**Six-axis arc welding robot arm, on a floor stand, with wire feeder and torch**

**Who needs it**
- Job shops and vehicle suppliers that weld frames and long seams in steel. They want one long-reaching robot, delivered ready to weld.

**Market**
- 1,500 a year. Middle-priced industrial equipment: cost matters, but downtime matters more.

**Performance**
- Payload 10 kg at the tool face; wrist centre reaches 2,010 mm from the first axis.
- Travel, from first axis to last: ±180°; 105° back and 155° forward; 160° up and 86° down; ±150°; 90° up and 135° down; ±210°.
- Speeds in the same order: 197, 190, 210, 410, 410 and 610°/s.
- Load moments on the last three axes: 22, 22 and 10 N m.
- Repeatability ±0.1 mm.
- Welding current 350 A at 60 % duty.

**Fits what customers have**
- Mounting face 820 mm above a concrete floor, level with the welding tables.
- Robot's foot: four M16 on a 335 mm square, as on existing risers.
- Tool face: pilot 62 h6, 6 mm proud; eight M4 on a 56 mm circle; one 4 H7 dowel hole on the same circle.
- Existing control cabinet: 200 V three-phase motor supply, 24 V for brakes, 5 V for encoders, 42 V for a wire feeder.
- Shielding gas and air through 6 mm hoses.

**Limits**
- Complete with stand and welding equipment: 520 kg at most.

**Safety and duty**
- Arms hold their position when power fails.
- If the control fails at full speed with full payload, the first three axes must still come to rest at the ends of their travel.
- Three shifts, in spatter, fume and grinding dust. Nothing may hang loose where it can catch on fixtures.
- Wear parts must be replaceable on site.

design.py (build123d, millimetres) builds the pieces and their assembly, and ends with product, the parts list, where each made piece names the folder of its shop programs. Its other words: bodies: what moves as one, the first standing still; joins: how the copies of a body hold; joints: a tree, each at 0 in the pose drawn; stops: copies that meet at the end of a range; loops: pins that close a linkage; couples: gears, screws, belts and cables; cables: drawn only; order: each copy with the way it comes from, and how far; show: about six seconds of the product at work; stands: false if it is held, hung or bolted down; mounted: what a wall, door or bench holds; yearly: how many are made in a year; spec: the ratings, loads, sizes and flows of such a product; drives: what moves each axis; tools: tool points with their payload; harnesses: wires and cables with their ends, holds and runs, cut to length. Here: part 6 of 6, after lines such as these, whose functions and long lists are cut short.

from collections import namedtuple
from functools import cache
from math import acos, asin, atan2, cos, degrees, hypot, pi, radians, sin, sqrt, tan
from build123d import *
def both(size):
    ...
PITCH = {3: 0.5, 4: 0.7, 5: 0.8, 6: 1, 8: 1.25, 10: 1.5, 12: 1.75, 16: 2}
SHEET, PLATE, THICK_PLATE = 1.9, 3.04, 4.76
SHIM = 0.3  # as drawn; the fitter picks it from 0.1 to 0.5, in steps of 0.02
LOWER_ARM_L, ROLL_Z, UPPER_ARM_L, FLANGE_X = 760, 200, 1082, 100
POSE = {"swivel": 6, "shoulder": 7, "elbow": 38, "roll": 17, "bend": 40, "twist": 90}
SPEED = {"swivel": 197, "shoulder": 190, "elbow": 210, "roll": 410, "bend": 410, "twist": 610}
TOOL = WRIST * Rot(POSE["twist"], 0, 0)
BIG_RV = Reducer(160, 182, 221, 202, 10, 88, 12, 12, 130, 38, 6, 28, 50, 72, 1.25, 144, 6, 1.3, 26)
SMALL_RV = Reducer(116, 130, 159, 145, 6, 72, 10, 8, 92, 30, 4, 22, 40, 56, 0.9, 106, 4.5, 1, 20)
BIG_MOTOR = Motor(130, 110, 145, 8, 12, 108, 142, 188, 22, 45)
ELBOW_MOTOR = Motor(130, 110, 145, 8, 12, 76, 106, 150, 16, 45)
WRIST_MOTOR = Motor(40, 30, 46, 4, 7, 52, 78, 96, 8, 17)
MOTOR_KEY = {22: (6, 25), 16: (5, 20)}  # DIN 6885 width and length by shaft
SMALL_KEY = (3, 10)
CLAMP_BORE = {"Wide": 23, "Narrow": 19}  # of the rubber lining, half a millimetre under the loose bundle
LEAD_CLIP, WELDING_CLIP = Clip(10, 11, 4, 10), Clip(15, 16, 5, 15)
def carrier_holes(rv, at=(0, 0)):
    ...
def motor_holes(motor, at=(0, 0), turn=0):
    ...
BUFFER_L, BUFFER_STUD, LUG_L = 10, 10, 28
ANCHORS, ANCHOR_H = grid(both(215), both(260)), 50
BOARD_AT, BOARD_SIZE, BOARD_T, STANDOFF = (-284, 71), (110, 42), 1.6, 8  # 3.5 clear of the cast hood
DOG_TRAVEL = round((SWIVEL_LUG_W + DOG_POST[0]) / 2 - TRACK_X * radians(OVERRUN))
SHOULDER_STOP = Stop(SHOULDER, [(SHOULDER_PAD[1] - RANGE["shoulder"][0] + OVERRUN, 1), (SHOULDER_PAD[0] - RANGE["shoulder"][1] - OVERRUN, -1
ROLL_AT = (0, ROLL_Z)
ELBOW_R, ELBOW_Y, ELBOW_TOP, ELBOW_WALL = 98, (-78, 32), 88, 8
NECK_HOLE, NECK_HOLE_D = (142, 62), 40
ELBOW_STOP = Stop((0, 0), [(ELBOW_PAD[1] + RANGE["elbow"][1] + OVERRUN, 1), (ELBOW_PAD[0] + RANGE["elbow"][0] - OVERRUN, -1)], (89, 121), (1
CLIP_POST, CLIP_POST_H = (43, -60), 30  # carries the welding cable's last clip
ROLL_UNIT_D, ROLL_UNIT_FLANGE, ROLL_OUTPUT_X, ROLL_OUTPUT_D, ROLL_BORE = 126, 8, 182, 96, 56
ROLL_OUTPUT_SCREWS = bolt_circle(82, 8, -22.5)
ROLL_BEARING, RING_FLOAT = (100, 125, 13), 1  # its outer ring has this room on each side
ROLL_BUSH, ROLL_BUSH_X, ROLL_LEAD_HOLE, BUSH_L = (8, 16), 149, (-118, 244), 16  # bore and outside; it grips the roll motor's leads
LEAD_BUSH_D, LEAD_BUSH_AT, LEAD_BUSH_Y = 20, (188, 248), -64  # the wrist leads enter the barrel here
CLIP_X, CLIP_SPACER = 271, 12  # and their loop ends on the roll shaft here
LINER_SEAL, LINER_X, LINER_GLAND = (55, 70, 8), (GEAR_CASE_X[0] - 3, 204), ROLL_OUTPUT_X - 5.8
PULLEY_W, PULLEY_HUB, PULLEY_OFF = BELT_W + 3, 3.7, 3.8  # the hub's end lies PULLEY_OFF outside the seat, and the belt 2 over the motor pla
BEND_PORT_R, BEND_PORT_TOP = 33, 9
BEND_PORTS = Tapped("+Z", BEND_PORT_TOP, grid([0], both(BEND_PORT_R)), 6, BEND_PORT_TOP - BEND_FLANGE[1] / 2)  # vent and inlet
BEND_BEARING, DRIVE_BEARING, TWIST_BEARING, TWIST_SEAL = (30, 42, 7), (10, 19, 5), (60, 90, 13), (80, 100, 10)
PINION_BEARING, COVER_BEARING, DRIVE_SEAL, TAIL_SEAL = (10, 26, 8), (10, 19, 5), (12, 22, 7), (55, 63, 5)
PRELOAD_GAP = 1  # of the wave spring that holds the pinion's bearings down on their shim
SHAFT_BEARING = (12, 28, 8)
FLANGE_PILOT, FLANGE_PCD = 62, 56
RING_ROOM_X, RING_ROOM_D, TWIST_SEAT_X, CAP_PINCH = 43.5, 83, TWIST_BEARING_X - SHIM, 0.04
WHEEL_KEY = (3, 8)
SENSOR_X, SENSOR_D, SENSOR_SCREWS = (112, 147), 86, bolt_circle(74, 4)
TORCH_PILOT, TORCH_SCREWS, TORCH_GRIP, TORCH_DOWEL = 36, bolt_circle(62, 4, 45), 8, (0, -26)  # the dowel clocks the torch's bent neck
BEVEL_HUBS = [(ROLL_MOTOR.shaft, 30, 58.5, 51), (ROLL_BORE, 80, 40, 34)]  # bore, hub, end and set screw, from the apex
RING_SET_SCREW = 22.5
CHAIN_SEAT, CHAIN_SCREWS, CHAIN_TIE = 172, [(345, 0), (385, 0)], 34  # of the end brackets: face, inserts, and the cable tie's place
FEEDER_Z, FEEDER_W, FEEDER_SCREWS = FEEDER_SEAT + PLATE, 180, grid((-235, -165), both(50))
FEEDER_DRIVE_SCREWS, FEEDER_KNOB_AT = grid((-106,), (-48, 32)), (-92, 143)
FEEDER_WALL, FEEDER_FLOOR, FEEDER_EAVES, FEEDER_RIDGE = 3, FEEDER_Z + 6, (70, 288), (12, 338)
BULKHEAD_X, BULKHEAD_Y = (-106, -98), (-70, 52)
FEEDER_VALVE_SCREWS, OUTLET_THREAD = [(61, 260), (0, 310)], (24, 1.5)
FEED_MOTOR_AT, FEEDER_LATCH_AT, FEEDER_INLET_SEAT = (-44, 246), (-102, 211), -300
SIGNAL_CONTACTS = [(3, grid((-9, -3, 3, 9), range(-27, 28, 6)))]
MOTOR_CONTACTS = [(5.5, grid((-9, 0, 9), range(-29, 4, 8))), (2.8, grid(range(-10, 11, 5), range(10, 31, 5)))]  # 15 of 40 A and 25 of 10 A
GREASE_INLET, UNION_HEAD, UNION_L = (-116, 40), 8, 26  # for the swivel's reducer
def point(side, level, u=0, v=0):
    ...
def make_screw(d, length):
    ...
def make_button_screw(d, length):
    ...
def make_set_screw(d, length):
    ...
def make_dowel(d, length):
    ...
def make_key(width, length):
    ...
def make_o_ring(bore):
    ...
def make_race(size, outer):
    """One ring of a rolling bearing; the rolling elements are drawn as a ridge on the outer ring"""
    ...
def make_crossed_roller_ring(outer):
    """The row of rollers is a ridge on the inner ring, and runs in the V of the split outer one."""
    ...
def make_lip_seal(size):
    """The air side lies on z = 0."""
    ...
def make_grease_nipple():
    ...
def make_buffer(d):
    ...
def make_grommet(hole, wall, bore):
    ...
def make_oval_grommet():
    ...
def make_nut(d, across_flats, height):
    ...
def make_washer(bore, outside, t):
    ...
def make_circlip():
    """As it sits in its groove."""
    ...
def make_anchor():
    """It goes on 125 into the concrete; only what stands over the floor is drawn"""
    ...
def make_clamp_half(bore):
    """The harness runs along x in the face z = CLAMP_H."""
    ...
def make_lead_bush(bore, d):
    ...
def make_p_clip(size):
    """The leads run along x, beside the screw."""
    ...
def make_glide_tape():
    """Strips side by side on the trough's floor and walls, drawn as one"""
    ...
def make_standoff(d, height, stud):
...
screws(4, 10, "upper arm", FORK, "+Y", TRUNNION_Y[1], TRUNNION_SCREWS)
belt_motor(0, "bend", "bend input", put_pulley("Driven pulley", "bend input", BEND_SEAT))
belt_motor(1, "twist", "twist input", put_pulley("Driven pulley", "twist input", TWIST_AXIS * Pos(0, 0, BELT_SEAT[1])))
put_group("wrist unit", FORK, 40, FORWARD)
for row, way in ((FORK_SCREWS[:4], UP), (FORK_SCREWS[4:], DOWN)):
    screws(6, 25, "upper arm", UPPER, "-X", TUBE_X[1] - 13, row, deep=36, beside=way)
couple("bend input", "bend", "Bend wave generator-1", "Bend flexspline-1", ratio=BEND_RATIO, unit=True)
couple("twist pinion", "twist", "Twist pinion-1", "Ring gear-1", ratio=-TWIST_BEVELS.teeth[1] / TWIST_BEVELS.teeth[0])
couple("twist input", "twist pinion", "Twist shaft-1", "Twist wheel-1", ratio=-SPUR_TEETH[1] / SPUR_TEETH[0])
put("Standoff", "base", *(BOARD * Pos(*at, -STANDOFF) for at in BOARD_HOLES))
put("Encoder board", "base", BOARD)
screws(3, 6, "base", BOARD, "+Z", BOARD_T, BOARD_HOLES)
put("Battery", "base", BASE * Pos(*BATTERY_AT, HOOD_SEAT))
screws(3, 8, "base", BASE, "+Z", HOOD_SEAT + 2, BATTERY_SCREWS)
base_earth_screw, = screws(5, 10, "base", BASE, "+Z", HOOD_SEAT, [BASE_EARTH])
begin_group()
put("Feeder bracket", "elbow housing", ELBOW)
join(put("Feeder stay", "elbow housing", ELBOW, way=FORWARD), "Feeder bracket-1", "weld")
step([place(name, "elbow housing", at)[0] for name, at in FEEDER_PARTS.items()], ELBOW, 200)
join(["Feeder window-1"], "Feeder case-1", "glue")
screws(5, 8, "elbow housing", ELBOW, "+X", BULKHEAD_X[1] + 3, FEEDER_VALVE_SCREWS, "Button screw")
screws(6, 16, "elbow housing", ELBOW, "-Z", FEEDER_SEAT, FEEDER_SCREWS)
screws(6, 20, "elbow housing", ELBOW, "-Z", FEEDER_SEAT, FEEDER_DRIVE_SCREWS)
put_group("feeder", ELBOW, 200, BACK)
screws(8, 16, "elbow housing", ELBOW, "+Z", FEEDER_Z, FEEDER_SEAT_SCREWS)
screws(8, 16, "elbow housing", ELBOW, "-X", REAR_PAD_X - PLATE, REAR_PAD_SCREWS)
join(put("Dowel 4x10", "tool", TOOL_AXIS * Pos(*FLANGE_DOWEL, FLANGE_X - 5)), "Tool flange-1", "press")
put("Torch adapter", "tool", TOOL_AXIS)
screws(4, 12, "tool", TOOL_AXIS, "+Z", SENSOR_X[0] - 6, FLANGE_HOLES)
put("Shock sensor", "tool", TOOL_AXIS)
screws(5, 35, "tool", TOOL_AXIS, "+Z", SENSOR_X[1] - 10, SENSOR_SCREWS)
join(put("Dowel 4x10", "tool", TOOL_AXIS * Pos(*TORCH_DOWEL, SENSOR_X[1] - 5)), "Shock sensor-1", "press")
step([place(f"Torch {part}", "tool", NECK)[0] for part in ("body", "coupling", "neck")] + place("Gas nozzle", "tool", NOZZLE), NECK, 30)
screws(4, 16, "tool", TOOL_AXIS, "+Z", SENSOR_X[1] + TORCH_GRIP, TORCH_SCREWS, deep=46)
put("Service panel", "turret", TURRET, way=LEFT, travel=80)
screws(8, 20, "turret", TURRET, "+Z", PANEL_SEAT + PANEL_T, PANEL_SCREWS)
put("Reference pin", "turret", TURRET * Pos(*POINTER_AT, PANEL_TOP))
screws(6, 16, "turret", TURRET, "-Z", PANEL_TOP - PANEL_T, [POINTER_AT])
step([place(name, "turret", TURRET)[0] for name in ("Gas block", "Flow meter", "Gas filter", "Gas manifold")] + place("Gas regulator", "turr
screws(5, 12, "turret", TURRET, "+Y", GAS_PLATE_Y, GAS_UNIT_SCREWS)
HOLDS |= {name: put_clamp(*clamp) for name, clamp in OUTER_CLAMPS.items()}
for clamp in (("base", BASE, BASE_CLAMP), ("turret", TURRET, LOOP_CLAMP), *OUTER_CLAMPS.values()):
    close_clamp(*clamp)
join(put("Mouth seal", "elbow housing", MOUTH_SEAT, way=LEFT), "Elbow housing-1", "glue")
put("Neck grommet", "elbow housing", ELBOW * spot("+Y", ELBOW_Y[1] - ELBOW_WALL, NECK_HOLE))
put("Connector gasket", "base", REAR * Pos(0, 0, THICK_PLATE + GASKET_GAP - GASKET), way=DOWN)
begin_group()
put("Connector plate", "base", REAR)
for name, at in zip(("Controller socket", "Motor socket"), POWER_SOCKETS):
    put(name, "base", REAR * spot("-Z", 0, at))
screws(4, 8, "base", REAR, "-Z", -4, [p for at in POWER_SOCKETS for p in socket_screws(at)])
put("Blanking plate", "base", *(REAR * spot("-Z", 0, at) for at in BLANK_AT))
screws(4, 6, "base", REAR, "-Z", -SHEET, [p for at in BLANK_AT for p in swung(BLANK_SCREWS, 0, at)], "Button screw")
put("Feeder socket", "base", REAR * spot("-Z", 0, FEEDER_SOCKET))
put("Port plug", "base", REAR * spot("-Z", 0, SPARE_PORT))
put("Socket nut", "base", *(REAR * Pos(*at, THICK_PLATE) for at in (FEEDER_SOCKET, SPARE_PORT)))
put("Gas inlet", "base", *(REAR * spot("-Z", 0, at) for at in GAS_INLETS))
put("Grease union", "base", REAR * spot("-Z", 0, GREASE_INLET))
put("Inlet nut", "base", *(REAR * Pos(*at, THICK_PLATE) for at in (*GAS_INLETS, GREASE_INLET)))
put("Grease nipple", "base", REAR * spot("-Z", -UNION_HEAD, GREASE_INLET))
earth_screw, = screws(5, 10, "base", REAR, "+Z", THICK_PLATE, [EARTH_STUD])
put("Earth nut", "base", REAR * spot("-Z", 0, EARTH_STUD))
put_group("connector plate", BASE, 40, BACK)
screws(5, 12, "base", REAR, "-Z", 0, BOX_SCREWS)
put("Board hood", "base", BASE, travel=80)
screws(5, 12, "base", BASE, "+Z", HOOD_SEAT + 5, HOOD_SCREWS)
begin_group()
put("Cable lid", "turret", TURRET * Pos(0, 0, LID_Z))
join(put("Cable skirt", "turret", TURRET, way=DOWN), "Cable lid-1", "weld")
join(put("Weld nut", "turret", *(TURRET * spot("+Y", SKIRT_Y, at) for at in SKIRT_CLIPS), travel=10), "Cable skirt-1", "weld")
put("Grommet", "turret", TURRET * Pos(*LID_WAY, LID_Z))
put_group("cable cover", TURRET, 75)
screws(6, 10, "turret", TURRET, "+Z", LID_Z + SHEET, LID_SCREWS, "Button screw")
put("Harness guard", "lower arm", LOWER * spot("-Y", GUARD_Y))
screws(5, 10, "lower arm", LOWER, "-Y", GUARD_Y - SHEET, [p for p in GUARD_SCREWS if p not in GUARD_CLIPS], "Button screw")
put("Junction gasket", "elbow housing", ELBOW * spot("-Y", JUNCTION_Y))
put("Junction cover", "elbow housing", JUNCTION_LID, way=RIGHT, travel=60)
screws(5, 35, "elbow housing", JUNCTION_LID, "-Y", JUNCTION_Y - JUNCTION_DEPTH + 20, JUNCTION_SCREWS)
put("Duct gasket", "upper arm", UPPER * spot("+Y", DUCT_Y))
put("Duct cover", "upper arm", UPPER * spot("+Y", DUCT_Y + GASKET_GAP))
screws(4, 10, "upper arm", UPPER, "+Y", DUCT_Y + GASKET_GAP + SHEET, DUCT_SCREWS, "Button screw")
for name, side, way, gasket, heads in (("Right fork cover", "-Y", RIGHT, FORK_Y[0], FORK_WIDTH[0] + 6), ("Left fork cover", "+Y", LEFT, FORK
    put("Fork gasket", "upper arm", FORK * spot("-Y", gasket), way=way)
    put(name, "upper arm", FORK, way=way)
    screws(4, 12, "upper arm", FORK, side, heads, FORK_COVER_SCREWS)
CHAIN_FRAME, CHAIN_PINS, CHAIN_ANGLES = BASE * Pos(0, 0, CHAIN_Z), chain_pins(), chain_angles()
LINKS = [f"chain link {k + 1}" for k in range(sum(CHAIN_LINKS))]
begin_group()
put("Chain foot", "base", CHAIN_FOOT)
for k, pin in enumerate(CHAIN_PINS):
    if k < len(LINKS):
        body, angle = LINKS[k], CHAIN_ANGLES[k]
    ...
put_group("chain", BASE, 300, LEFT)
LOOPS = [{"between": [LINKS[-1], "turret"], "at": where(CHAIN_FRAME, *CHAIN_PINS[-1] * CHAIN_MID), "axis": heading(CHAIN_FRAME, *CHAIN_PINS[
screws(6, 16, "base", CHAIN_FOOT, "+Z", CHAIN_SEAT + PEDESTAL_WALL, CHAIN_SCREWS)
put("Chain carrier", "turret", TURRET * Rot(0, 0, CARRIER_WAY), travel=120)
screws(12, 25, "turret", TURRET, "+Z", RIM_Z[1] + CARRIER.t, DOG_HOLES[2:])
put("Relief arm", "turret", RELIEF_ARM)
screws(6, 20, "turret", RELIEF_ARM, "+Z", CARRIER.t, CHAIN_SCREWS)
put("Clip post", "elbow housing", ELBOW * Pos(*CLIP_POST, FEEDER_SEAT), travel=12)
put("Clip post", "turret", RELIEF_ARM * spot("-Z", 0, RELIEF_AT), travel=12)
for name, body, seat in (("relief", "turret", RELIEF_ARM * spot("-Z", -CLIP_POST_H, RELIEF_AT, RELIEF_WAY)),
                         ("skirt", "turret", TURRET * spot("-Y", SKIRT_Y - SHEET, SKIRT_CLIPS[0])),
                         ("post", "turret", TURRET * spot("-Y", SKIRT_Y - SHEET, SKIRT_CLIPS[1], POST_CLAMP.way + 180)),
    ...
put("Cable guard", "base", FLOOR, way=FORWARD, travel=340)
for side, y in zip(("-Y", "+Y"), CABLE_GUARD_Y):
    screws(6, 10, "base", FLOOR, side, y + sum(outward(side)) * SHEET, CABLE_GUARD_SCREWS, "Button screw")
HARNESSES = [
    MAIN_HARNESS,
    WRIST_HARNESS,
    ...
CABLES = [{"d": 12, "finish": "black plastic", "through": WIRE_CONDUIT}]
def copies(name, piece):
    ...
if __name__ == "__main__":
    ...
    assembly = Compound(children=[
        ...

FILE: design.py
        *copies("Large main bearing inner ring", make_race(main_bearing(BIG_RV), False)),  # Large main bearing inner ring
        *copies("Large main bearing outer ring", make_race(main_bearing(BIG_RV), True)),  # Large main bearing outer ring
        *copies("Large reducer seal", make_lip_seal(main_seal(BIG_RV))),  # Large reducer seal
        *copies("Small reducer case", make_rv_case(SMALL_RV)),  # Small reducer case
        *copies("Small reducer carrier", make_rv_carrier(SMALL_RV)),  # Small reducer carrier
        *copies("Small reducer crank", make_rv_crank(SMALL_RV)),  # Small reducer crank
        *copies("Small cycloid disc", make_rv_disc(SMALL_RV)),  # Small cycloid disc
        *copies("Small main bearing inner ring", make_race(main_bearing(SMALL_RV), False)),  # Small main bearing inner ring
        *copies("Small main bearing outer ring", make_race(main_bearing(SMALL_RV), True)),  # Small main bearing outer ring
        *copies("Small reducer seal", make_lip_seal(main_seal(SMALL_RV))),  # Small reducer seal
        *copies("Roll bearing inner ring", make_race(ROLL_BEARING, False)),  # Roll bearing inner ring
        *copies("Roll bearing outer ring", make_race(ROLL_BEARING, True)),  # Roll bearing outer ring
        *copies("Bend bearing inner ring", make_race(BEND_BEARING, False)),  # Bend bearing inner ring
        *copies("Bend bearing outer ring", make_race(BEND_BEARING, True)),  # Bend bearing outer ring
        *copies("Twist bearing inner ring", make_crossed_roller_ring(False)),  # Twist bearing inner ring
        *copies("Twist bearing outer ring", make_crossed_roller_ring(True)),  # Twist bearing outer ring
        *copies("Drive bearing inner ring", make_race(DRIVE_BEARING, False)),  # Drive bearing inner ring
        *copies("Drive bearing outer ring", make_race(DRIVE_BEARING, True)),  # Drive bearing outer ring
        *copies("Shaft bearing inner ring", make_race(SHAFT_BEARING, False)),  # Shaft bearing inner ring
        *copies("Shaft bearing outer ring", make_race(SHAFT_BEARING, True)),  # Shaft bearing outer ring
        *copies("Pinion bearing inner ring", make_race(PINION_BEARING, False)),  # Pinion bearing inner ring
        *copies("Pinion bearing outer ring", make_race(PINION_BEARING, True)),  # Pinion bearing outer ring
        *copies("Cover bearing inner ring", make_race(COVER_BEARING, False)),  # Cover bearing inner ring
        *copies("Cover bearing outer ring", make_race(COVER_BEARING, True)),  # Cover bearing outer ring
        *copies("Roll reducer housing", make_roll_reducer_housing()),  # Roll reducer housing
        *copies("Roll flexspline", make_roll_flexspline()),  # Roll flexspline
        *copies("Roll wave generator", make_roll_wave_generator()),  # Roll wave generator
        *copies("Bevel pinion", make_bevel_gear(0)),  # Bevel pinion
        *copies("Bevel wheel", make_bevel_gear(1)),  # Bevel wheel
        *copies("Bend reducer housing", make_bend_reducer_housing()),  # Bend reducer housing
        *copies("Bend reducer cover", make_bend_reducer_cover()),  # Bend reducer cover
        *copies("Bend flexspline", make_bend_flexspline()),  # Bend flexspline
        *copies("Bend wave generator", make_bend_wave_generator()),  # Bend wave generator
        *copies("Twist pinion", make_twist_pinion()),  # Twist pinion
        *copies("Ring gear", make_ring_gear()),  # Ring gear
        *copies("Motor pulley", make_pulley(0)),  # Motor pulley
        *copies("Driven pulley", make_pulley(1)),  # Driven pulley
        *copies("Bend belt", make_belt(0)),  # Bend belt
        *copies("Twist belt", make_belt(1)),  # Twist belt
        *copies("Twist seal", make_lip_seal(TWIST_SEAL)),  # Twist seal
        *copies("Tail seal", make_lip_seal(TAIL_SEAL)),  # Tail seal
        *copies("Drive seal", make_lip_seal(DRIVE_SEAL)),  # Drive seal
        *copies("Liner seal", make_lip_seal(LINER_SEAL)),  # Liner seal
        *copies("Pinion shim", make_washer(19, PINION_BEARING[1] - 0.1, SHIM)),  # Pinion shim
        *copies("Ring shim", make_washer(RING_ROOM_D, TWIST_BEARING[1] - 0.1, SHIM)),  # Ring shim
        *copies("Preload washer", make_washer(15, COVER_BEARING[1] - 0.2, PRELOAD_GAP)),  # Preload washer
        *copies("Circlip", make_circlip()),  # Circlip
        *copies("Stop buffer", make_buffer(SHOULDER_STOP.d)),  # Stop buffer
        *copies("Elbow buffer", make_buffer(ELBOW_STOP.d)),  # Elbow buffer
        *copies("Grease union", make_grease_union()),  # Grease union
        *copies("Grease nipple", make_grease_nipple()),  # Grease nipple
        *copies("Grease plug", make_set_screw(6, 6)),  # Grease plug
        *copies("Set screw M5x6", make_set_screw(5, 6)),  # Set screw M5x6
        *copies("Set screw M4x5", make_set_screw(4, 5)),  # Set screw M4x5
        *copies("Dowel 4x10", make_dowel(4, 10)),  # Dowel 4x10
        *copies("Dowel 6x14", make_dowel(6, 14)),  # Dowel 6x14
        *copies("Key 3x8", make_key(*WHEEL_KEY)),  # Key 3x8
        *copies("Key 3x10", make_key(*SMALL_KEY)),  # Key 3x10
        *copies("Key 5x20", make_key(*MOTOR_KEY[16])),  # Key 5x20
        *copies("Key 6x25", make_key(*MOTOR_KEY[22])),  # Key 6x25
        *copies("Wide clamp half", make_clamp_half(CLAMP_BORE["Wide"])),  # Wide clamp half
        *copies("Narrow clamp half", make_clamp_half(CLAMP_BORE["Narrow"])),  # Narrow clamp half
        *copies("Standoff", make_standoff(3, STANDOFF, 6)),  # Standoff
        *copies("Battery", make_battery()),  # Battery
        *copies("Controller socket", make_power_socket(SIGNAL_CONTACTS)),  # Controller socket
        *copies("Motor socket", make_power_socket(MOTOR_CONTACTS)),  # Motor socket
        *copies("Feeder socket", make_bulkhead(25, 32, 18)),  # Feeder socket
        *copies("Socket nut", make_lock_nut(25, 30)),  # Socket nut
        *copies("Gas inlet", make_bulkhead(16.66, 22, 8, 4)),  # Gas inlet
        *copies("Inlet nut", make_lock_nut(16.66, 22)),  # Inlet nut
        *copies("Feeder case", make_feeder_case()),  # Feeder case
        *copies("Feeder drive", make_feeder_drive()),  # Feeder drive
        *copies("Feeder knob", make_feeder_knob()),  # Feeder knob
        *copies("Feeder window", make_feeder_window()),  # Feeder window
        *copies("Feeder valve", make_feeder_valve()),  # Feeder valve
        *copies("Feeder outlet", make_feeder_outlet()),  # Feeder outlet
        *copies("Feeder inlet", make_feeder_inlet()),  # Feeder inlet
        *copies("Feeder latch", make_feeder_latch()),  # Feeder latch
        *copies("Shock sensor", make_shock_sensor()),  # Shock sensor
        *copies("Torch body", make_torch_body()),  # Torch body
        *copies("Torch coupling", make_torch_coupling()),  # Torch coupling
        *copies("Torch neck", make_torch_neck()),  # Torch neck
        *copies("Gas nozzle", make_gas_nozzle()),  # Gas nozzle
        *copies("Gas block", make_gas_block()),  # Gas block
        *copies("Flow meter", make_flow_meter()),  # Flow meter
        *copies("Gas filter", make_gas_filter()),  # Gas filter
        *copies("Gas manifold", make_gas_manifold()),  # Gas manifold
        *copies("Gas regulator", make_gas_regulator()),  # Gas regulator
        *copies("Regulator knob", make_regulator_knob()),  # Regulator knob
        *copies("Chain link", make_chain_link()),  # Chain link
        *copies("Chain foot", make_chain_bracket(False)),  # Chain foot
        *copies("Chain head", make_chain_bracket(True)),  # Chain head
        *copies("Chain pin", make_chain_pin()),  # Chain pin
        *copies("Port plug", make_bulkhead(25, 32, 13)),  # Port plug
        *copies("Lead bush", make_lead_bush(LEAD_CLIP.d, LEAD_BUSH_D)),  # Lead bush
        *copies("Roll lead bush", make_lead_bush(*ROLL_BUSH)),  # Roll lead bush
        *copies("P-clip", make_p_clip(LEAD_CLIP)),  # P-clip
        *copies("Welding cable clip", make_p_clip(WELDING_CLIP)),  # Welding cable clip
        *copies("Weld nut", make_nut(5, 9, 4)),  # Weld nut
        *copies("Glide tape", make_glide_tape()),  # Glide tape
        *copies("Grommet", make_grommet(40, SHEET, 34)),  # Grommet
        *copies("O-ring 182", make_o_ring(182)),  # O-ring 182
        *copies("O-ring 130", make_o_ring(130)),  # O-ring 130
        *copies("O-ring 125", make_o_ring(124.6)),  # O-ring 125
        *copies("O-ring 110", make_o_ring(110)),  # O-ring 110
        *copies("O-ring 92", make_o_ring(92)),  # O-ring 92
        *copies("O-ring 90", make_o_ring(90)),  # O-ring 90
        *copies("O-ring 55", make_o_ring(55)),  # O-ring 55
        *copies("O-ring 40", make_o_ring(40)),  # O-ring 40
        *copies("Neck grommet", make_grommet(NECK_HOLE_D, ELBOW_WALL + 3, 15)),  # Neck grommet
        *copies("Duct grommet", make_oval_grommet()),  # Duct grommet
        *copies("Floor anchor", make_anchor()),  # Floor anchor
        *copies("Anchor washer", make_washer(17, 30, 3)),  # Anchor washer
        *copies("Anchor nut", make_nut(16, 24, 14.8)),  # Anchor nut
        *copies("Earth nut", make_nut(5, 8, 4.7)),  # Earth nut
        *copies("Clip post", make_standoff(5, CLIP_POST_H, 8)),  # Clip post
        *copies("Clip spacer", make_standoff(4, CLIP_SPACER, 4)),  # Clip spacer
        *copies("Button screw M4x6", make_button_screw(4, 6)),  # Button screw M4x6
        *copies("Button screw M4x8", make_button_screw(4, 8)),  # Button screw M4x8
        *copies("Button screw M4x10", make_button_screw(4, 10)),  # Button screw M4x10
        *copies("Button screw M5x6", make_button_screw(5, 6)),  # Button screw M5x6
        *copies("Button screw M5x8", make_button_screw(5, 8)),  # Button screw M5x8
        *copies("Button screw M5x10", make_button_screw(5, 10)),  # Button screw M5x10
        *copies("Button screw M5x12", make_button_screw(5, 12)),  # Button screw M5x12
        *copies("Button screw M6x10", make_button_screw(6, 10)),  # Button screw M6x10
        *copies("Screw M3x6", make_screw(3, 6)),  # Screw M3x6
        *copies("Screw M3x8", make_screw(3, 8)),  # Screw M3x8
        *copies("Screw M4x8", make_screw(4, 8)),  # Screw M4x8
        *copies("Screw M4x10", make_screw(4, 10)),  # Screw M4x10
        *copies("Screw M4x12", make_screw(4, 12)),  # Screw M4x12
        *copies("Screw M4x16", make_screw(4, 16)),  # Screw M4x16
        *copies("Screw M5x10", make_screw(5, 10)),  # Screw M5x10
        *copies("Screw M5x12", make_screw(5, 12)),  # Screw M5x12
        *copies("Screw M5x16", make_screw(5, 16)),  # Screw M5x16
        *copies("Screw M5x20", make_screw(5, 20)),  # Screw M5x20
        *copies("Screw M5x25", make_screw(5, 25)),  # Screw M5x25
        *copies("Screw M5x35", make_screw(5, 35)),  # Screw M5x35
        *copies("Screw M5x90", make_screw(5, 90)),  # Screw M5x90
        *copies("Screw M6x16", make_screw(6, 16)),  # Screw M6x16
        *copies("Screw M6x20", make_screw(6, 20)),  # Screw M6x20
        *copies("Screw M6x25", make_screw(6, 25)),  # Screw M6x25
        *copies("Screw M6x30", make_screw(6, 30)),  # Screw M6x30
        *copies("Screw M6x35", make_screw(6, 35)),  # Screw M6x35
        *copies("Screw M6x40", make_screw(6, 40)),  # Screw M6x40
        *copies("Screw M6x45", make_screw(6, 45)),  # Screw M6x45
        *copies("Screw M6x90", make_screw(6, 90)),  # Screw M6x90
        *copies("Screw M8x16", make_screw(8, 16)),  # Screw M8x16
        *copies("Screw M8x20", make_screw(8, 20)),  # Screw M8x20
        *copies("Screw M8x25", make_screw(8, 25)),  # Screw M8x25
        *copies("Screw M10x25", make_screw(10, 25)),  # Screw M10x25
        *copies("Screw M10x35", make_screw(10, 35)),  # Screw M10x35
        *copies("Screw M10x40", make_screw(10, 40)),  # Screw M10x40
        *copies("Screw M12x25", make_screw(12, 25)),  # Screw M12x25
        *copies("Screw M12x35", make_screw(12, 35)),  # Screw M12x35
        *copies("Screw M16x40", make_screw(16, 40)),  # Screw M16x40
        *copies("Screw M16x45", make_screw(16, 45)),  # Screw M16x45
    ])

# ---------------------------------------------------------------- product

BLUE, DARK_BLUE, BLACK = "#1560c4 paint", "#0d3470 paint", "black paint"
STEEL, SHEET_STEEL, GEAR_STEEL, CAST_ALUMINIUM = "mild steel S235", "steel DC01", "case-hardening steel 16MnCr5", "aluminium A356"  # the foundry delivers it as T6
SERVO = "AC servo motor 200 V {}, with shaft seal, 24 V spring brake and absolute encoder"
LARGE_SERVO = SERVO.format("3 kW, 11.5 N m and 16 A to 2500 rpm, peak 28.7 N m, 17 N m for seconds at 4000 rpm")  # 171 V of back-EMF at the swivel's top speed
ELBOW_SERVO = SERVO.format("1.4 kW, 5.4 N m and 8.5 A to 2500 rpm, peak 13.8 N m, 9 N m for seconds at 4200 rpm")  # 161 V
ROLL_SERVO, WRIST_SERVO = SERVO.format("400 W, 1.27 N m, peak 3.8 N m, to 6000 rpm"), SERVO.format("150 W, 0.48 N m, peak 1.43 N m, to 6000 rpm")
LARGE_REDUCER = "two-stage cycloidal reducer, size 125, 120 to 1 at the case, 1225 N m, peak 3062 N m"
SMALL_REDUCER = "two-stage cycloidal reducer, size 42, 120 to 1 at the case, 412 N m, peak 1029 N m"
ROLL_REDUCER = "strain wave reducer, wide-bore unit 40, 50 to 1, 96 N m, bore 56"
BEND_REDUCER = "strain wave reducer, sealed flat unit 20 with input shaft and grease ports, 50 to 1, 25 N m"
FEEDER = "robot wire feeder, four rolls, motor 42 V 100 W, with gas valve, insulated from its mounting"
TORCH = "robot MIG torch 350 A, gas cooled, neck 22 degrees, with rotary cable coupling, insulated from its mount"
GAS_UNIT = "shielding gas unit with filter, regulator and flow meter"
CHAIN = "self-supporting rotary energy chain 70 x 46, 22 open links, with end brackets"


def made(folder, material, finish):
    return {"folder": folder, "material": material, "finish": finish}


def bought(name, finish, grams, threads=(), material="steel", **more):
    return {"bought": name, "finish": finish, "material": material, "grams": grams, "threads": list(threads), **more}


def female(d, points, z, depth, pitch=None):
    return [{"male": False, "d": d, "pitch": pitch or PITCH[d], "from": [*p, z], "to": [*p, z + depth]} for p in points]


def male(d, pitch, z, length):
    return [{"male": True, "d": d, "pitch": pitch, "from": [0, 0, z], "to": [0, 0, z + length]}]


def cross_thread(z, start, end):
    return [{"male": False, "d": 4, "pitch": PITCH[4], "from": [start, 0, z], "to": [end, 0, z]}]


def thread(is_male, d, axis, at, start, end, pitch=None):
    return [{"male": is_male, "d": d, "pitch": pitch or PITCH[d], "from": list(point(axis, start, *at)), "to": list(point(axis, end, *at))}]


def drive(axis, size, number, rated, peak, **more):
    return {"joint": axis, "by": [f"{size} motor stator-{number}", f"{size} motor rotor-{number}"], "rated": rated, "peak": peak, "speed": SPEED[axis], "brake": True, **more}


def move(seconds, *angles):
    chain = {link: round(angle - drawn, 2) for link, angle, drawn in zip(LINKS, chain_angles(angles[0]), CHAIN_ANGLES) if link not in (LINKS[10], LINKS[13])}
    return {"move": dict(zip(POSE, angles)) | chain, "seconds": seconds}


def swing(seconds, start, end, steps=6):
    return [move(seconds / steps, *(round(a + (b - a) * (1 - cos(pi * k / steps)) / 2, 1) for a, b in zip(start, end))) | {"steady": True} for k in range(1, steps + 1)]


LIFTED, NEXT_SEAM = (-16, -15, -20, 0, 0, -16), (-45, 20, -30, 50, 30, -215)
product = {
    "name": "Six-axis arc welding robot, reach 2010 mm",
    "yearly": 1500,
    "pieces": {
        "Floor plate": made("floor_plate", STEEL, DARK_BLUE),
        "Pedestal shell": made("pedestal_shell", STEEL, DARK_BLUE),
        "Top plate": made("top_plate", STEEL, DARK_BLUE),
        "Chain anchor": made("chain_anchor", STEEL, DARK_BLUE),
        "Chain rest": made("chain_rest", STEEL, DARK_BLUE),
        "Floor duct": made("floor_duct", STEEL, "dark grey paint"),
        "Guard lug": made("guard_lug", STEEL, DARK_BLUE),
        "Cable guard": made("cable_guard", SHEET_STEEL, DARK_BLUE),
        "Base": made("base", "cast iron", BLUE),
        "Turret": made("turret", "ductile iron", BLUE),
        "Lower arm": made("lower_arm", "ductile iron", BLUE),
        "Elbow housing": made("elbow_housing", CAST_ALUMINIUM, BLUE),
        "Roll gear case": made("roll_gear_case", CAST_ALUMINIUM, BLUE),
        "Junction cover": made("junction_cover", CAST_ALUMINIUM, BLUE),
        "Arm tube": made("arm_tube", CAST_ALUMINIUM, BLUE),
        "Fork": made("fork", CAST_ALUMINIUM, BLUE),
        "Right fork cover": made("right_fork_cover", CAST_ALUMINIUM, BLUE),
        "Left fork cover": made("left_fork_cover", CAST_ALUMINIUM, BLUE),
        "Wrist body": made("wrist_body", CAST_ALUMINIUM, BLUE),
        "Gear cover": made("gear_cover", CAST_ALUMINIUM, BLUE),
        "Wrist cap": made("wrist_cap", CAST_ALUMINIUM, BLUE),
        "Board hood": made("board_hood", CAST_ALUMINIUM, BLUE),
        "Large input gear": made("large_input_gear", GEAR_STEEL, "ground steel"),
        "Small input gear": made("small_input_gear", GEAR_STEEL, "ground steel"),
        "Twist shaft": made("twist_shaft", GEAR_STEEL, "ground steel"),
        "Twist wheel": made("twist_wheel", GEAR_STEEL, "ground steel"),
        "Motor base": made("motor_base", "steel C45", "blackened steel"),
        "Roll shaft": made("roll_shaft", "steel C45", "blackened steel"),
        "Trunnion": made("trunnion", "steel C45", "blackened steel"),
        "Tool flange": made("tool_flange", "alloy steel 42CrMo4", "blackened steel"),
        "Cable liner": made("cable_liner", "steel C45", "blackened steel"),
        "Bearing sleeve": made("bearing_sleeve", "steel C45", "blackened steel"),
        "Pilot ring": made("pilot_ring", "aluminium 6061-T6", "aluminium"),
        "Torch adapter": made("torch_adapter", "aluminium 6061-T6", "aluminium"),
        "Reference pin": made("reference_pin", "aluminium 6061-T6", "aluminium"),
        "Connector plate": made("connector_plate", STEEL, BLUE),
        "Blanking plate": made("blanking_plate", SHEET_STEEL, BLUE),
        "Cable skirt": made("cable_skirt", SHEET_STEEL, BLUE),
        "Cable lid": made("cable_lid", SHEET_STEEL, BLUE),
        "Harness guard": made("harness_guard", SHEET_STEEL, BLUE),
        "Duct cover": made("duct_cover", SHEET_STEEL, BLUE),
        "Motor plate": made("motor_plate", SHEET_STEEL, "zinc steel"),
        "Service panel": made("service_panel", STEEL, BLACK),
        "Chain carrier": made("chain_carrier", STEEL, BLACK),
        "Relief arm": made("relief_arm", STEEL, BLACK),
        "Feeder bracket": made("feeder_bracket", SHEET_STEEL, BLACK),
        "Feeder stay": made("feeder_stay", SHEET_STEEL, BLACK),
        "Bolt ring": made("bolt_ring", "steel C45", "blackened steel"),
        "Swivel dog": made("swivel_dog", "alloy steel 42CrMo4", "blackened steel"),
        "Dog keeper": made("dog_keeper", "structural steel S355", "zinc steel"),
        "Crush tube": made("crush_tube", STEEL, "zinc steel"),
        "Tube collar": made("tube_collar", "rubber NBR", "black rubber"),
        "Connector gasket": made("connector_gasket", "rubber NBR", "black rubber"),
        "Fork gasket": made("fork_gasket", "rubber NBR", "black rubber"),
        "Junction gasket": made("junction_gasket", "rubber NBR", "black rubber"),
        "Duct gasket": made("duct_gasket", "rubber NBR", "black rubber"),
        "Mouth seal": made("mouth_seal", "rubber NBR", "black rubber"),
        "Encoder board": made("encoder_board", "FR4", "green plastic"),
        "Large motor stator": bought(LARGE_SERVO, BLACK, 6600),
        "Large motor brake": bought(LARGE_SERVO, BLACK, 1900),
        "Large motor encoder": bought(LARGE_SERVO, "black plastic", 400, material="PBT-GF30"),
        "Large motor rotor": bought(LARGE_SERVO, "bright steel", 2100, female(6, [(0, 0)], -BIG_MOTOR.shaft_l, 18)),
        "Elbow motor stator": bought(ELBOW_SERVO, BLACK, 4200),
        "Elbow motor brake": bought(ELBOW_SERVO, BLACK, 1600),
        "Elbow motor encoder": bought(ELBOW_SERVO, "black plastic", 400, material="PBT-GF30"),
        "Elbow motor rotor": bought(ELBOW_SERVO, "bright steel", 1300, female(5, [(0, 0)], -ELBOW_MOTOR.shaft_l, 18)),
        "Roll motor stator": bought(ROLL_SERVO, BLACK, 850),
        "Roll motor brake": bought(ROLL_SERVO, BLACK, 480),
        "Roll motor encoder": bought(ROLL_SERVO, "black plastic", 90, material="PBT-GF30"),
        "Roll motor rotor": bought(ROLL_SERVO, "bright steel", 280),
        "Wrist motor stator": bought(WRIST_SERVO, BLACK, 370, female(4, motor_holes(WRIST_MOTOR), 0, WRIST_MOTOR.flange)),
        "Wrist motor brake": bought(WRIST_SERVO, BLACK, 220),
        "Wrist motor encoder": bought(WRIST_SERVO, "black plastic", 40, material="PBT-GF30"),
        "Wrist motor rotor": bought(WRIST_SERVO, "bright steel", 90),
        "Large reducer case": bought(LARGE_REDUCER, "blackened steel", 4900),
        "Large reducer carrier": bought(LARGE_REDUCER, "grey steel", 5300, female(BIG_RV.carrier_screw, carrier_holes(BIG_RV), 0, 6 - BIG_RV.flange_from)),
        "Large reducer crank": bought(LARGE_REDUCER, "ground steel", 420),
        "Large cycloid disc": bought(LARGE_REDUCER, "ground steel", 840),
        "Large main bearing inner ring": bought(LARGE_REDUCER, "ground steel", 170),
        "Large main bearing outer ring": bought(LARGE_REDUCER, "ground steel", 285),
        "Large reducer seal": bought(LARGE_REDUCER, "black rubber", 40, material="rubber NBR"),
        "Small reducer case": bought(SMALL_REDUCER, "blackened steel", 2000),
        "Small reducer carrier": bought(SMALL_REDUCER, "grey steel", 2450, female(SMALL_RV.carrier_screw, carrier_holes(SMALL_RV), 0, 6 - SMALL_RV.flange_from)),
        "Small reducer crank": bought(SMALL_REDUCER, "ground steel", 205),
        "Small cycloid disc": bought(SMALL_REDUCER, "ground steel", 345),
        "Small main bearing inner ring": bought(SMALL_REDUCER, "ground steel", 77),
        "Small main bearing outer ring": bought(SMALL_REDUCER, "ground steel", 140),
        "Small reducer seal": bought(SMALL_REDUCER, "black rubber", 25, material="rubber NBR"),
        "Roll bearing inner ring": bought("thin section bearing 100 x 125 x 13, radial, sealed, 18.3 kN", "ground steel", 120),
        "Roll bearing outer ring": bought("thin section bearing 100 x 125 x 13, radial, sealed, 18.3 kN", "ground steel", 190),
        "Bend bearing inner ring": bought("thin section bearing 30 x 42 x 7, radial, sealed, 2.9 kN", "ground steel", 10),
        "Bend bearing outer ring": bought("thin section bearing 30 x 42 x 7, radial, sealed, 2.9 kN", "ground steel", 16),
        "Twist bearing inner ring": bought("crossed roller bearing 60 x 90 x 13, split outer ring, 24.3 kN", "ground steel", 127),
        "Twist bearing outer ring": bought("crossed roller bearing 60 x 90 x 13, split outer ring, 24.3 kN", "ground steel", 173),
        "Drive bearing inner ring": {"bought": "BEARING 6800"},
        "Drive bearing outer ring": {"bought": "BEARING 6800"},
        "Shaft bearing inner ring": {"bought": "BEARING 6001"},
        "Shaft bearing outer ring": {"bought": "BEARING 6001"},
        "Pinion bearing inner ring": {"bought": "BEARING 6000"},
        "Pinion bearing outer ring": {"bought": "BEARING 6000"},
        "Cover bearing inner ring": {"bought": "BEARING 6800"},
        "Cover bearing outer ring": {"bought": "BEARING 6800"},
        "Roll reducer housing": bought(ROLL_REDUCER, BLUE, 1900),
        "Roll flexspline": bought(ROLL_REDUCER, "bright steel", 600, female(6, ROLL_OUTPUT_SCREWS, ROLL_OUTPUT_X, -11)),
        "Roll wave generator": bought(ROLL_REDUCER, "bright steel", 680),
        "Bevel pinion": bought("bevel gear, module 1.5, 30 teeth, hardened and lapped", "ground steel", 135, cross_thread(BEVEL_HUBS[0][3], 9, 15)),
        "Bevel wheel": bought("bevel gear, module 1.5, 50 teeth, hardened and lapped", "ground steel", 240, cross_thread(BEVEL_HUBS[1][3], 34, 40)),
        "Bend reducer housing": bought(BEND_REDUCER, "grey steel", 430),
        "Bend reducer cover": bought(BEND_REDUCER, "grey steel", 165, female(BEND_PORTS.d, BEND_PORTS.points, BEND_PORT_TOP, -BEND_PORTS.depth)),
        "Bend flexspline": bought(BEND_REDUCER, "bright steel", 180),
        "Bend wave generator": bought(BEND_REDUCER, "bright steel", 120),
        "Twist pinion": bought("bevel pinion shaft, module 1, 12 teeth, case-hardened, lapped with its wheel", "ground steel", 20),
        "Ring gear": bought("bevel gear, module 1, 82 teeth, case-hardened, lapped with its pinion", "ground steel", 290, cross_thread(RING_SET_SCREW, 30, 35) + cross_thread(RING_SET_SCREW, -30, -35)),
        "Motor pulley": bought("timing pulley 3GT, 32 teeth, 6 mm belt, bore 8 with keyway", "blackened steel", 49, cross_thread(PULLEY_HUB + PULLEY_W / 2, 5, 13)),
        "Driven pulley": bought("timing pulley 3GT, 48 teeth, 6 mm belt, bore 8 with keyway", "blackened steel", 111, cross_thread(PULLEY_HUB + PULLEY_W / 2, 5, 21)),
        "Bend belt": bought("timing belt 3GT, high-torque teeth, 3 mm, 6 wide, endless, 633 long, 211 teeth", "black rubber", 9, material="rubber", flexible=True),
        "Twist belt": bought("timing belt 3GT, high-torque teeth, 3 mm, 6 wide, endless, 738 long, 246 teeth", "black rubber", 11, material="rubber", flexible=True),
        "Twist seal": bought("rotary shaft seal 80 x 100 x 10, type A, nbr", "black rubber", 62, material="rubber NBR"),
        "Tail seal": bought("rotary shaft seal 55 x 63 x 5, narrow section, fkm", "black rubber", 7, material="rubber FKM"),
        "Drive seal": bought("rotary shaft seal 12 x 22 x 7, type A, nbr", "black rubber", 4, material="rubber NBR"),
        "Liner seal": bought("rotary shaft seal 55 x 70 x 8, type A, nbr", "black rubber", 26, material="rubber NBR"),
        "Pinion shim": bought("shim washer DIN 988 19 x 26, thickness picked", "bright steel", 0.6),
        "Ring shim": bought("bearing shim washer 83 x 90, thickness picked", "bright steel", 2.2),
        "Preload washer": bought("wave washer for a bearing of 19, free height 2, 80 N at 1", "blackened steel", 0.3, material="spring steel"),
        "Circlip": bought("internal circlip DIN 472 19 x 1", "blackened steel", 0.8, material="spring steel", flexible=True),
        "Stop buffer": bought("polyurethane stop buffer 20 x 10, 92 Shore A, one stud M6", "black rubber", 10, male(6, 1, 0, -BUFFER_STUD), "rubber"),
        "Elbow buffer": bought("polyurethane stop buffer 25 x 10, 92 Shore A, one stud M6", "black rubber", 15, male(6, 1, 0, -BUFFER_STUD), "rubber"),
        "Grease union": bought("bulkhead union G3/8, female M6 to compression fitting for hose 6", "brass", 55, male(16.66, 1.337, 0, -14) + female(6, [(0, 0)], UNION_HEAD, -UNION_HEAD), "brass"),
        "Grease nipple": bought("grease nipple M6, DIN 71412 A, straight", "zinc steel", 3, male(6, 1, 0, -5.5)),
        "Grease plug": {"bought": "ISO4026 M6x6"},
        "Set screw M5x6": {"bought": "ISO4026 M5x6"},
        "Set screw M4x5": {"bought": "ISO4026 M4x5"},
        "Dowel 4x10": {"bought": "ISO2338 4x10"},
        "Dowel 6x14": {"bought": "ISO2338 6x14"},
        "Key 3x8": bought("parallel key DIN6885 A 3 x 3 x 8, steel C45", "bright steel", 0.5),
        "Key 3x10": bought("parallel key DIN6885 A 3 x 3 x 10, steel C45", "bright steel", 0.7),
        "Key 5x20": bought("parallel key DIN6885 A 5 x 5 x 20, steel C45", "bright steel", 4),
        "Key 6x25": bought("parallel key DIN6885 A 6 x 6 x 25, steel C45", "bright steel", 7),
        "Wide clamp half": bought("harness clamp half, rubber-lined, bore 23", "black plastic", 18, material="PA6"),
        "Narrow clamp half": bought("harness clamp half, rubber-lined, bore 19", "black plastic", 19, material="PA6"),
        "Standoff": bought("hexagon standoff M3 x 8, male and female", "brass", 2, male(3, 0.5, 0, -6) + female(3, [(0, 0)], STANDOFF, -6), "brass"),
        "Battery": bought("encoder backup battery 3.6 V, lithium primary ER6 with fuse, in its holder, with leads", "black plastic", 45, material="ABS"),
        "Controller socket": bought("heavy-duty panel socket, 40 pins, 250 V 16 A, coded", "grey paint", 130, material="aluminium"),
        "Motor socket": bought("heavy-duty panel socket, 400 V, mixed insert with 15 pins of 40 A and 25 of 10 A, coded", "grey paint", 170, material="aluminium"),
        "Feeder socket": bought("M23 panel socket, 17 pins, thread M25 x 1.5", "nickel", 70, male(25, 1.5, 0, -16), "brass"),
        "Socket nut": bought("lock nut M25 x 1.5", "nickel", 12, female(25, [(0, 0)], 0, 5, 1.5), "brass"),
        "Gas inlet": bought("bulkhead fitting G3/8 for hose 6", "brass", 45, male(16.66, 1.337, 0, -16), "brass"),
        "Inlet nut": bought("lock nut G3/8", "brass", 8, female(16.66, [(0, 0)], 0, 5, 1.337), "brass"),
        "Feeder case": bought(FEEDER, "black plastic", 900, female(6, FEEDER_SCREWS, FEEDER_Z, 16) + thread(False, 10, "X", ROLL_AT, FEEDER_INLET_SEAT, FEEDER_INLET_SEAT + 12), "PA6-GF30"),
        "Feeder drive": bought(FEEDER, "dark grey paint", 3740, female(6, FEEDER_DRIVE_SCREWS, FEEDER_FLOOR, 14) + thread(False, 8, "Y", FEEDER_KNOB_AT, BULKHEAD_Y[1], BULKHEAD_Y[1] - 12)
                               + thread(False, 6, "Y", FEEDER_LATCH_AT, BULKHEAD_Y[1] + 2, BULKHEAD_Y[1] - 10) + thread(False, OUTLET_THREAD[0], "X", ROLL_AT, *BULKHEAD_X[::-1], OUTLET_THREAD[1])
                               + [hole for at in FEEDER_VALVE_SCREWS for hole in thread(False, 5, "X", at, *BULKHEAD_X[::-1])], "aluminium"),
        "Feeder window": bought(FEEDER, "#dcc4b4 plastic", 30, material="PC"),
        "Feeder valve": bought(FEEDER, "aluminium", 180, material="aluminium"),
        "Feeder outlet": bought(FEEDER, "blackened steel", 660, male(*OUTLET_THREAD, BULKHEAD_X[1], BULKHEAD_X[0] - BULKHEAD_X[1]), "brass"),
        "Feeder inlet": bought(FEEDER, "nickel", 230, male(10, PITCH[10], FEEDER_INLET_SEAT, 12), "brass"),
        "Feeder latch": bought(FEEDER, "brass", 60, male(6, PITCH[6], 0, -10), "brass"),
        "Feeder knob": bought(FEEDER, "#2f6c9e plastic", 60, thread(True, 8, "Y", FEEDER_KNOB_AT, BULKHEAD_Y[1], BULKHEAD_Y[1] - 10), "PA6"),
        "Shock sensor": bought("torch shock sensor, 24 V, normally closed", "copper", 620, female(4, TORCH_SCREWS, SENSOR_X[1], -10), "aluminium"),
        "Torch body": bought(TORCH, "black plastic", 500, material="brass"),
        "Torch coupling": bought(TORCH, "brass", 150, material="brass"),
        "Torch neck": bought(TORCH, "blackened steel", 200),
        "Gas nozzle": bought(TORCH, "grey steel", 110, material="copper"),
        "Gas block": bought(GAS_UNIT, BLACK, 700, material="aluminium"),
        "Flow meter": bought(GAS_UNIT, "white paint", 300, material="aluminium"),
        "Gas filter": bought(GAS_UNIT, "aluminium", 60, material="aluminium"),
        "Gas manifold": bought(GAS_UNIT, "#d8a818 paint", 200, material="aluminium"),
        "Gas regulator": bought(GAS_UNIT, "grey steel", 350),
        "Regulator knob": bought(GAS_UNIT, "#8c1c20 plastic", 30, material="ABS"),
        "Chain link": bought(CHAIN, "black plastic", 95, material="PA6-GF30"),
        **{name: bought(CHAIN, "black plastic", 85, female(6, CHAIN_SCREWS, CHAIN_SEAT, -13), "PA6-GF30") for name in ("Chain foot", "Chain head")},
        "Chain pin": bought(CHAIN, "#6f93bd plastic", 2, material="acetal"),
        "Port plug": bought("cable gland M25 x 1.5 with blanking insert, for a user's line", "black plastic", 18, male(25, 1.5, 0, -16), "PA6"),
        "Lead bush": bought("slit strain relief bush 20 x 16, for a bundle of 10", "black rubber", 5, material="rubber NBR"),
        "P-clip": bought("cable clip, P form, 10 x 10, for M4", "black plastic", 0.8, material="PA6"),
        "Roll lead bush": bought("slit strain relief bush 16 x 16, for a bundle of 8", "black rubber", 4, material="rubber NBR"),
        "Welding cable clip": bought("steel cable clip, P form, rubber-lined, 15 x 15, for M5", "zinc steel", 9),
        "Weld nut": bought("hexagon weld nut DIN 929 M5", "bright steel", 1.7, female(5, [(0, 0)], 0, 4)),
        "Glide tape": bought("self-adhesive polyamide glide tape 0.5", "white plastic", 140, material="PA6", flexible=True),
        "Grommet": bought("open grommet for a hole of 40, sheet 2", "black rubber", 5, material="rubber NBR"),
        "O-ring 182": bought("O-ring 182 x 2, NBR", "black rubber", 2.3, material="rubber NBR"),

        "O-ring 130": bought("O-ring 130 x 2, NBR", "black rubber", 1.6, material="rubber NBR"),
        "O-ring 125": bought("O-ring 125 x 2, NBR", "black rubber", 1.5, material="rubber NBR"),
        "O-ring 110": bought("O-ring 110 x 2, NBR", "black rubber", 1.4, material="rubber NBR"),
        "O-ring 92": bought("O-ring 92 x 2, NBR", "black rubber", 1.2, material="rubber NBR"),
        "O-ring 90": bought("O-ring 90 x 2, NBR", "black rubber", 1.1, material="rubber NBR"),
        "O-ring 55": bought("O-ring 55 x 2, NBR", "black rubber", 0.7, material="rubber NBR"),
        "O-ring 40": bought("O-ring 40 x 2, NBR", "black rubber", 0.5, material="rubber NBR"),
        "Neck grommet": bought("slit sealing grommet for a hole of 40, wall 11, bundle 15", "black rubber", 26, material="rubber NBR"),
        "Duct grommet": bought("oval grommet for a slot of 118 x 48, sheet 5", "black rubber", 18, material="rubber NBR"),
        "Floor anchor": bought("wedge anchor M16 x 175 for concrete", "zinc steel", 80, male(16, PITCH[16], ANCHOR_H, -ANCHOR_H)),
        "Anchor washer": {"bought": "ISO7089 M16"},
        "Anchor nut": {"bought": "ISO4032 M16"},
        "Earth nut": {"bought": "ISO4032 M5"},
        "Clip post": bought("hexagon standoff M5 x 30, male and female", "blackened steel", 14, male(5, PITCH[5], 0, -8) + female(5, [(0, 0)], CLIP_POST_H, -10)),
        "Clip spacer": bought("hexagon standoff M4 x 12, male and female, short stud", "zinc steel", 4, male(4, PITCH[4], 0, -4) + female(4, [(0, 0)], CLIP_SPACER, -8)),
        **{name: {"bought": name.replace("Screw", "ISO4762")} for name in PLACES if name.startswith("Screw")},
        **{name: {"bought": name.replace("Button screw", "ISO7380")} for name in PLACES if name.startswith("Button screw")},
    },
    "bodies": BODIES,
    "joins": JOINS,
    "joints": JOINTS,
    "couples": COUPLES,
    "loops": LOOPS,
    "stops": [{"joint": "swivel dog", "at": at, "between": ["Swivel dog-1", name]} for at, name in zip(both(DOG_TRAVEL), CRUSH_TUBES)],
    "drives": [
        drive("swivel", "Large", 1, 1170, 2900),
        drive("shoulder", "Large", 2, 1170, 2900),
        drive("elbow", "Elbow", 1, 412, 1029),
        drive("roll", "Roll", 1, 70, 210),
        drive("bend", "Wrist", 1, 25, 56),
        drive("twist", "Wrist", 2, 15, 30, **{"with": "bend"}),  # the bevel pinion's teeth set the peak, and the amplifier is limited to it
    ],
    "tools": [{"on": "Tool flange-1", "at": where(TOOL, FLANGE_X, 0, 0), "payload_kg": 10}],
    "harnesses": HARNESSES,
    "cables": CABLES,
    "order": ORDER[0],
    "show": [
        move(0.4, -2.8, 0.4, -0.4, 0.2, 0.6, -2.9),
        move(0.4, -5.5, -1.1, 1.3, 0.5, 1, -5.7),
        move(0.4, -8.2, 0.3, -0.4, 0.6, 1.8, -8.5),
        move(0.4, -11, -0.8, 0.9, 0.7, 2.3, -11.4),
        move(0.4, -13.7, 1, -1.1, 0.7, 3, -13.9),
        move(0.4, -16.4, 0.9, -1, 0.8, 3.6, -16.6),
        move(0.8, *LIFTED),
        *swing(1.5, LIFTED, NEXT_SEAM),
        *swing(1.5, NEXT_SEAM, (0,) * 6),
    ],
    "stands": False,
    "mounted": ["Floor plate-1", *FLOOR_ANCHORS],
    "spec": {
        "grams": 476000,
        "mates": [["Tool flange-1", f"PCD {FLANGE_PCD}"]],
        "loads": [{"on": "Tool flange-1", "newtons": 98, "way": [0, 0, -1], "at": where(TOOL, FLANGE_X, 0, 0)}],
    },
}
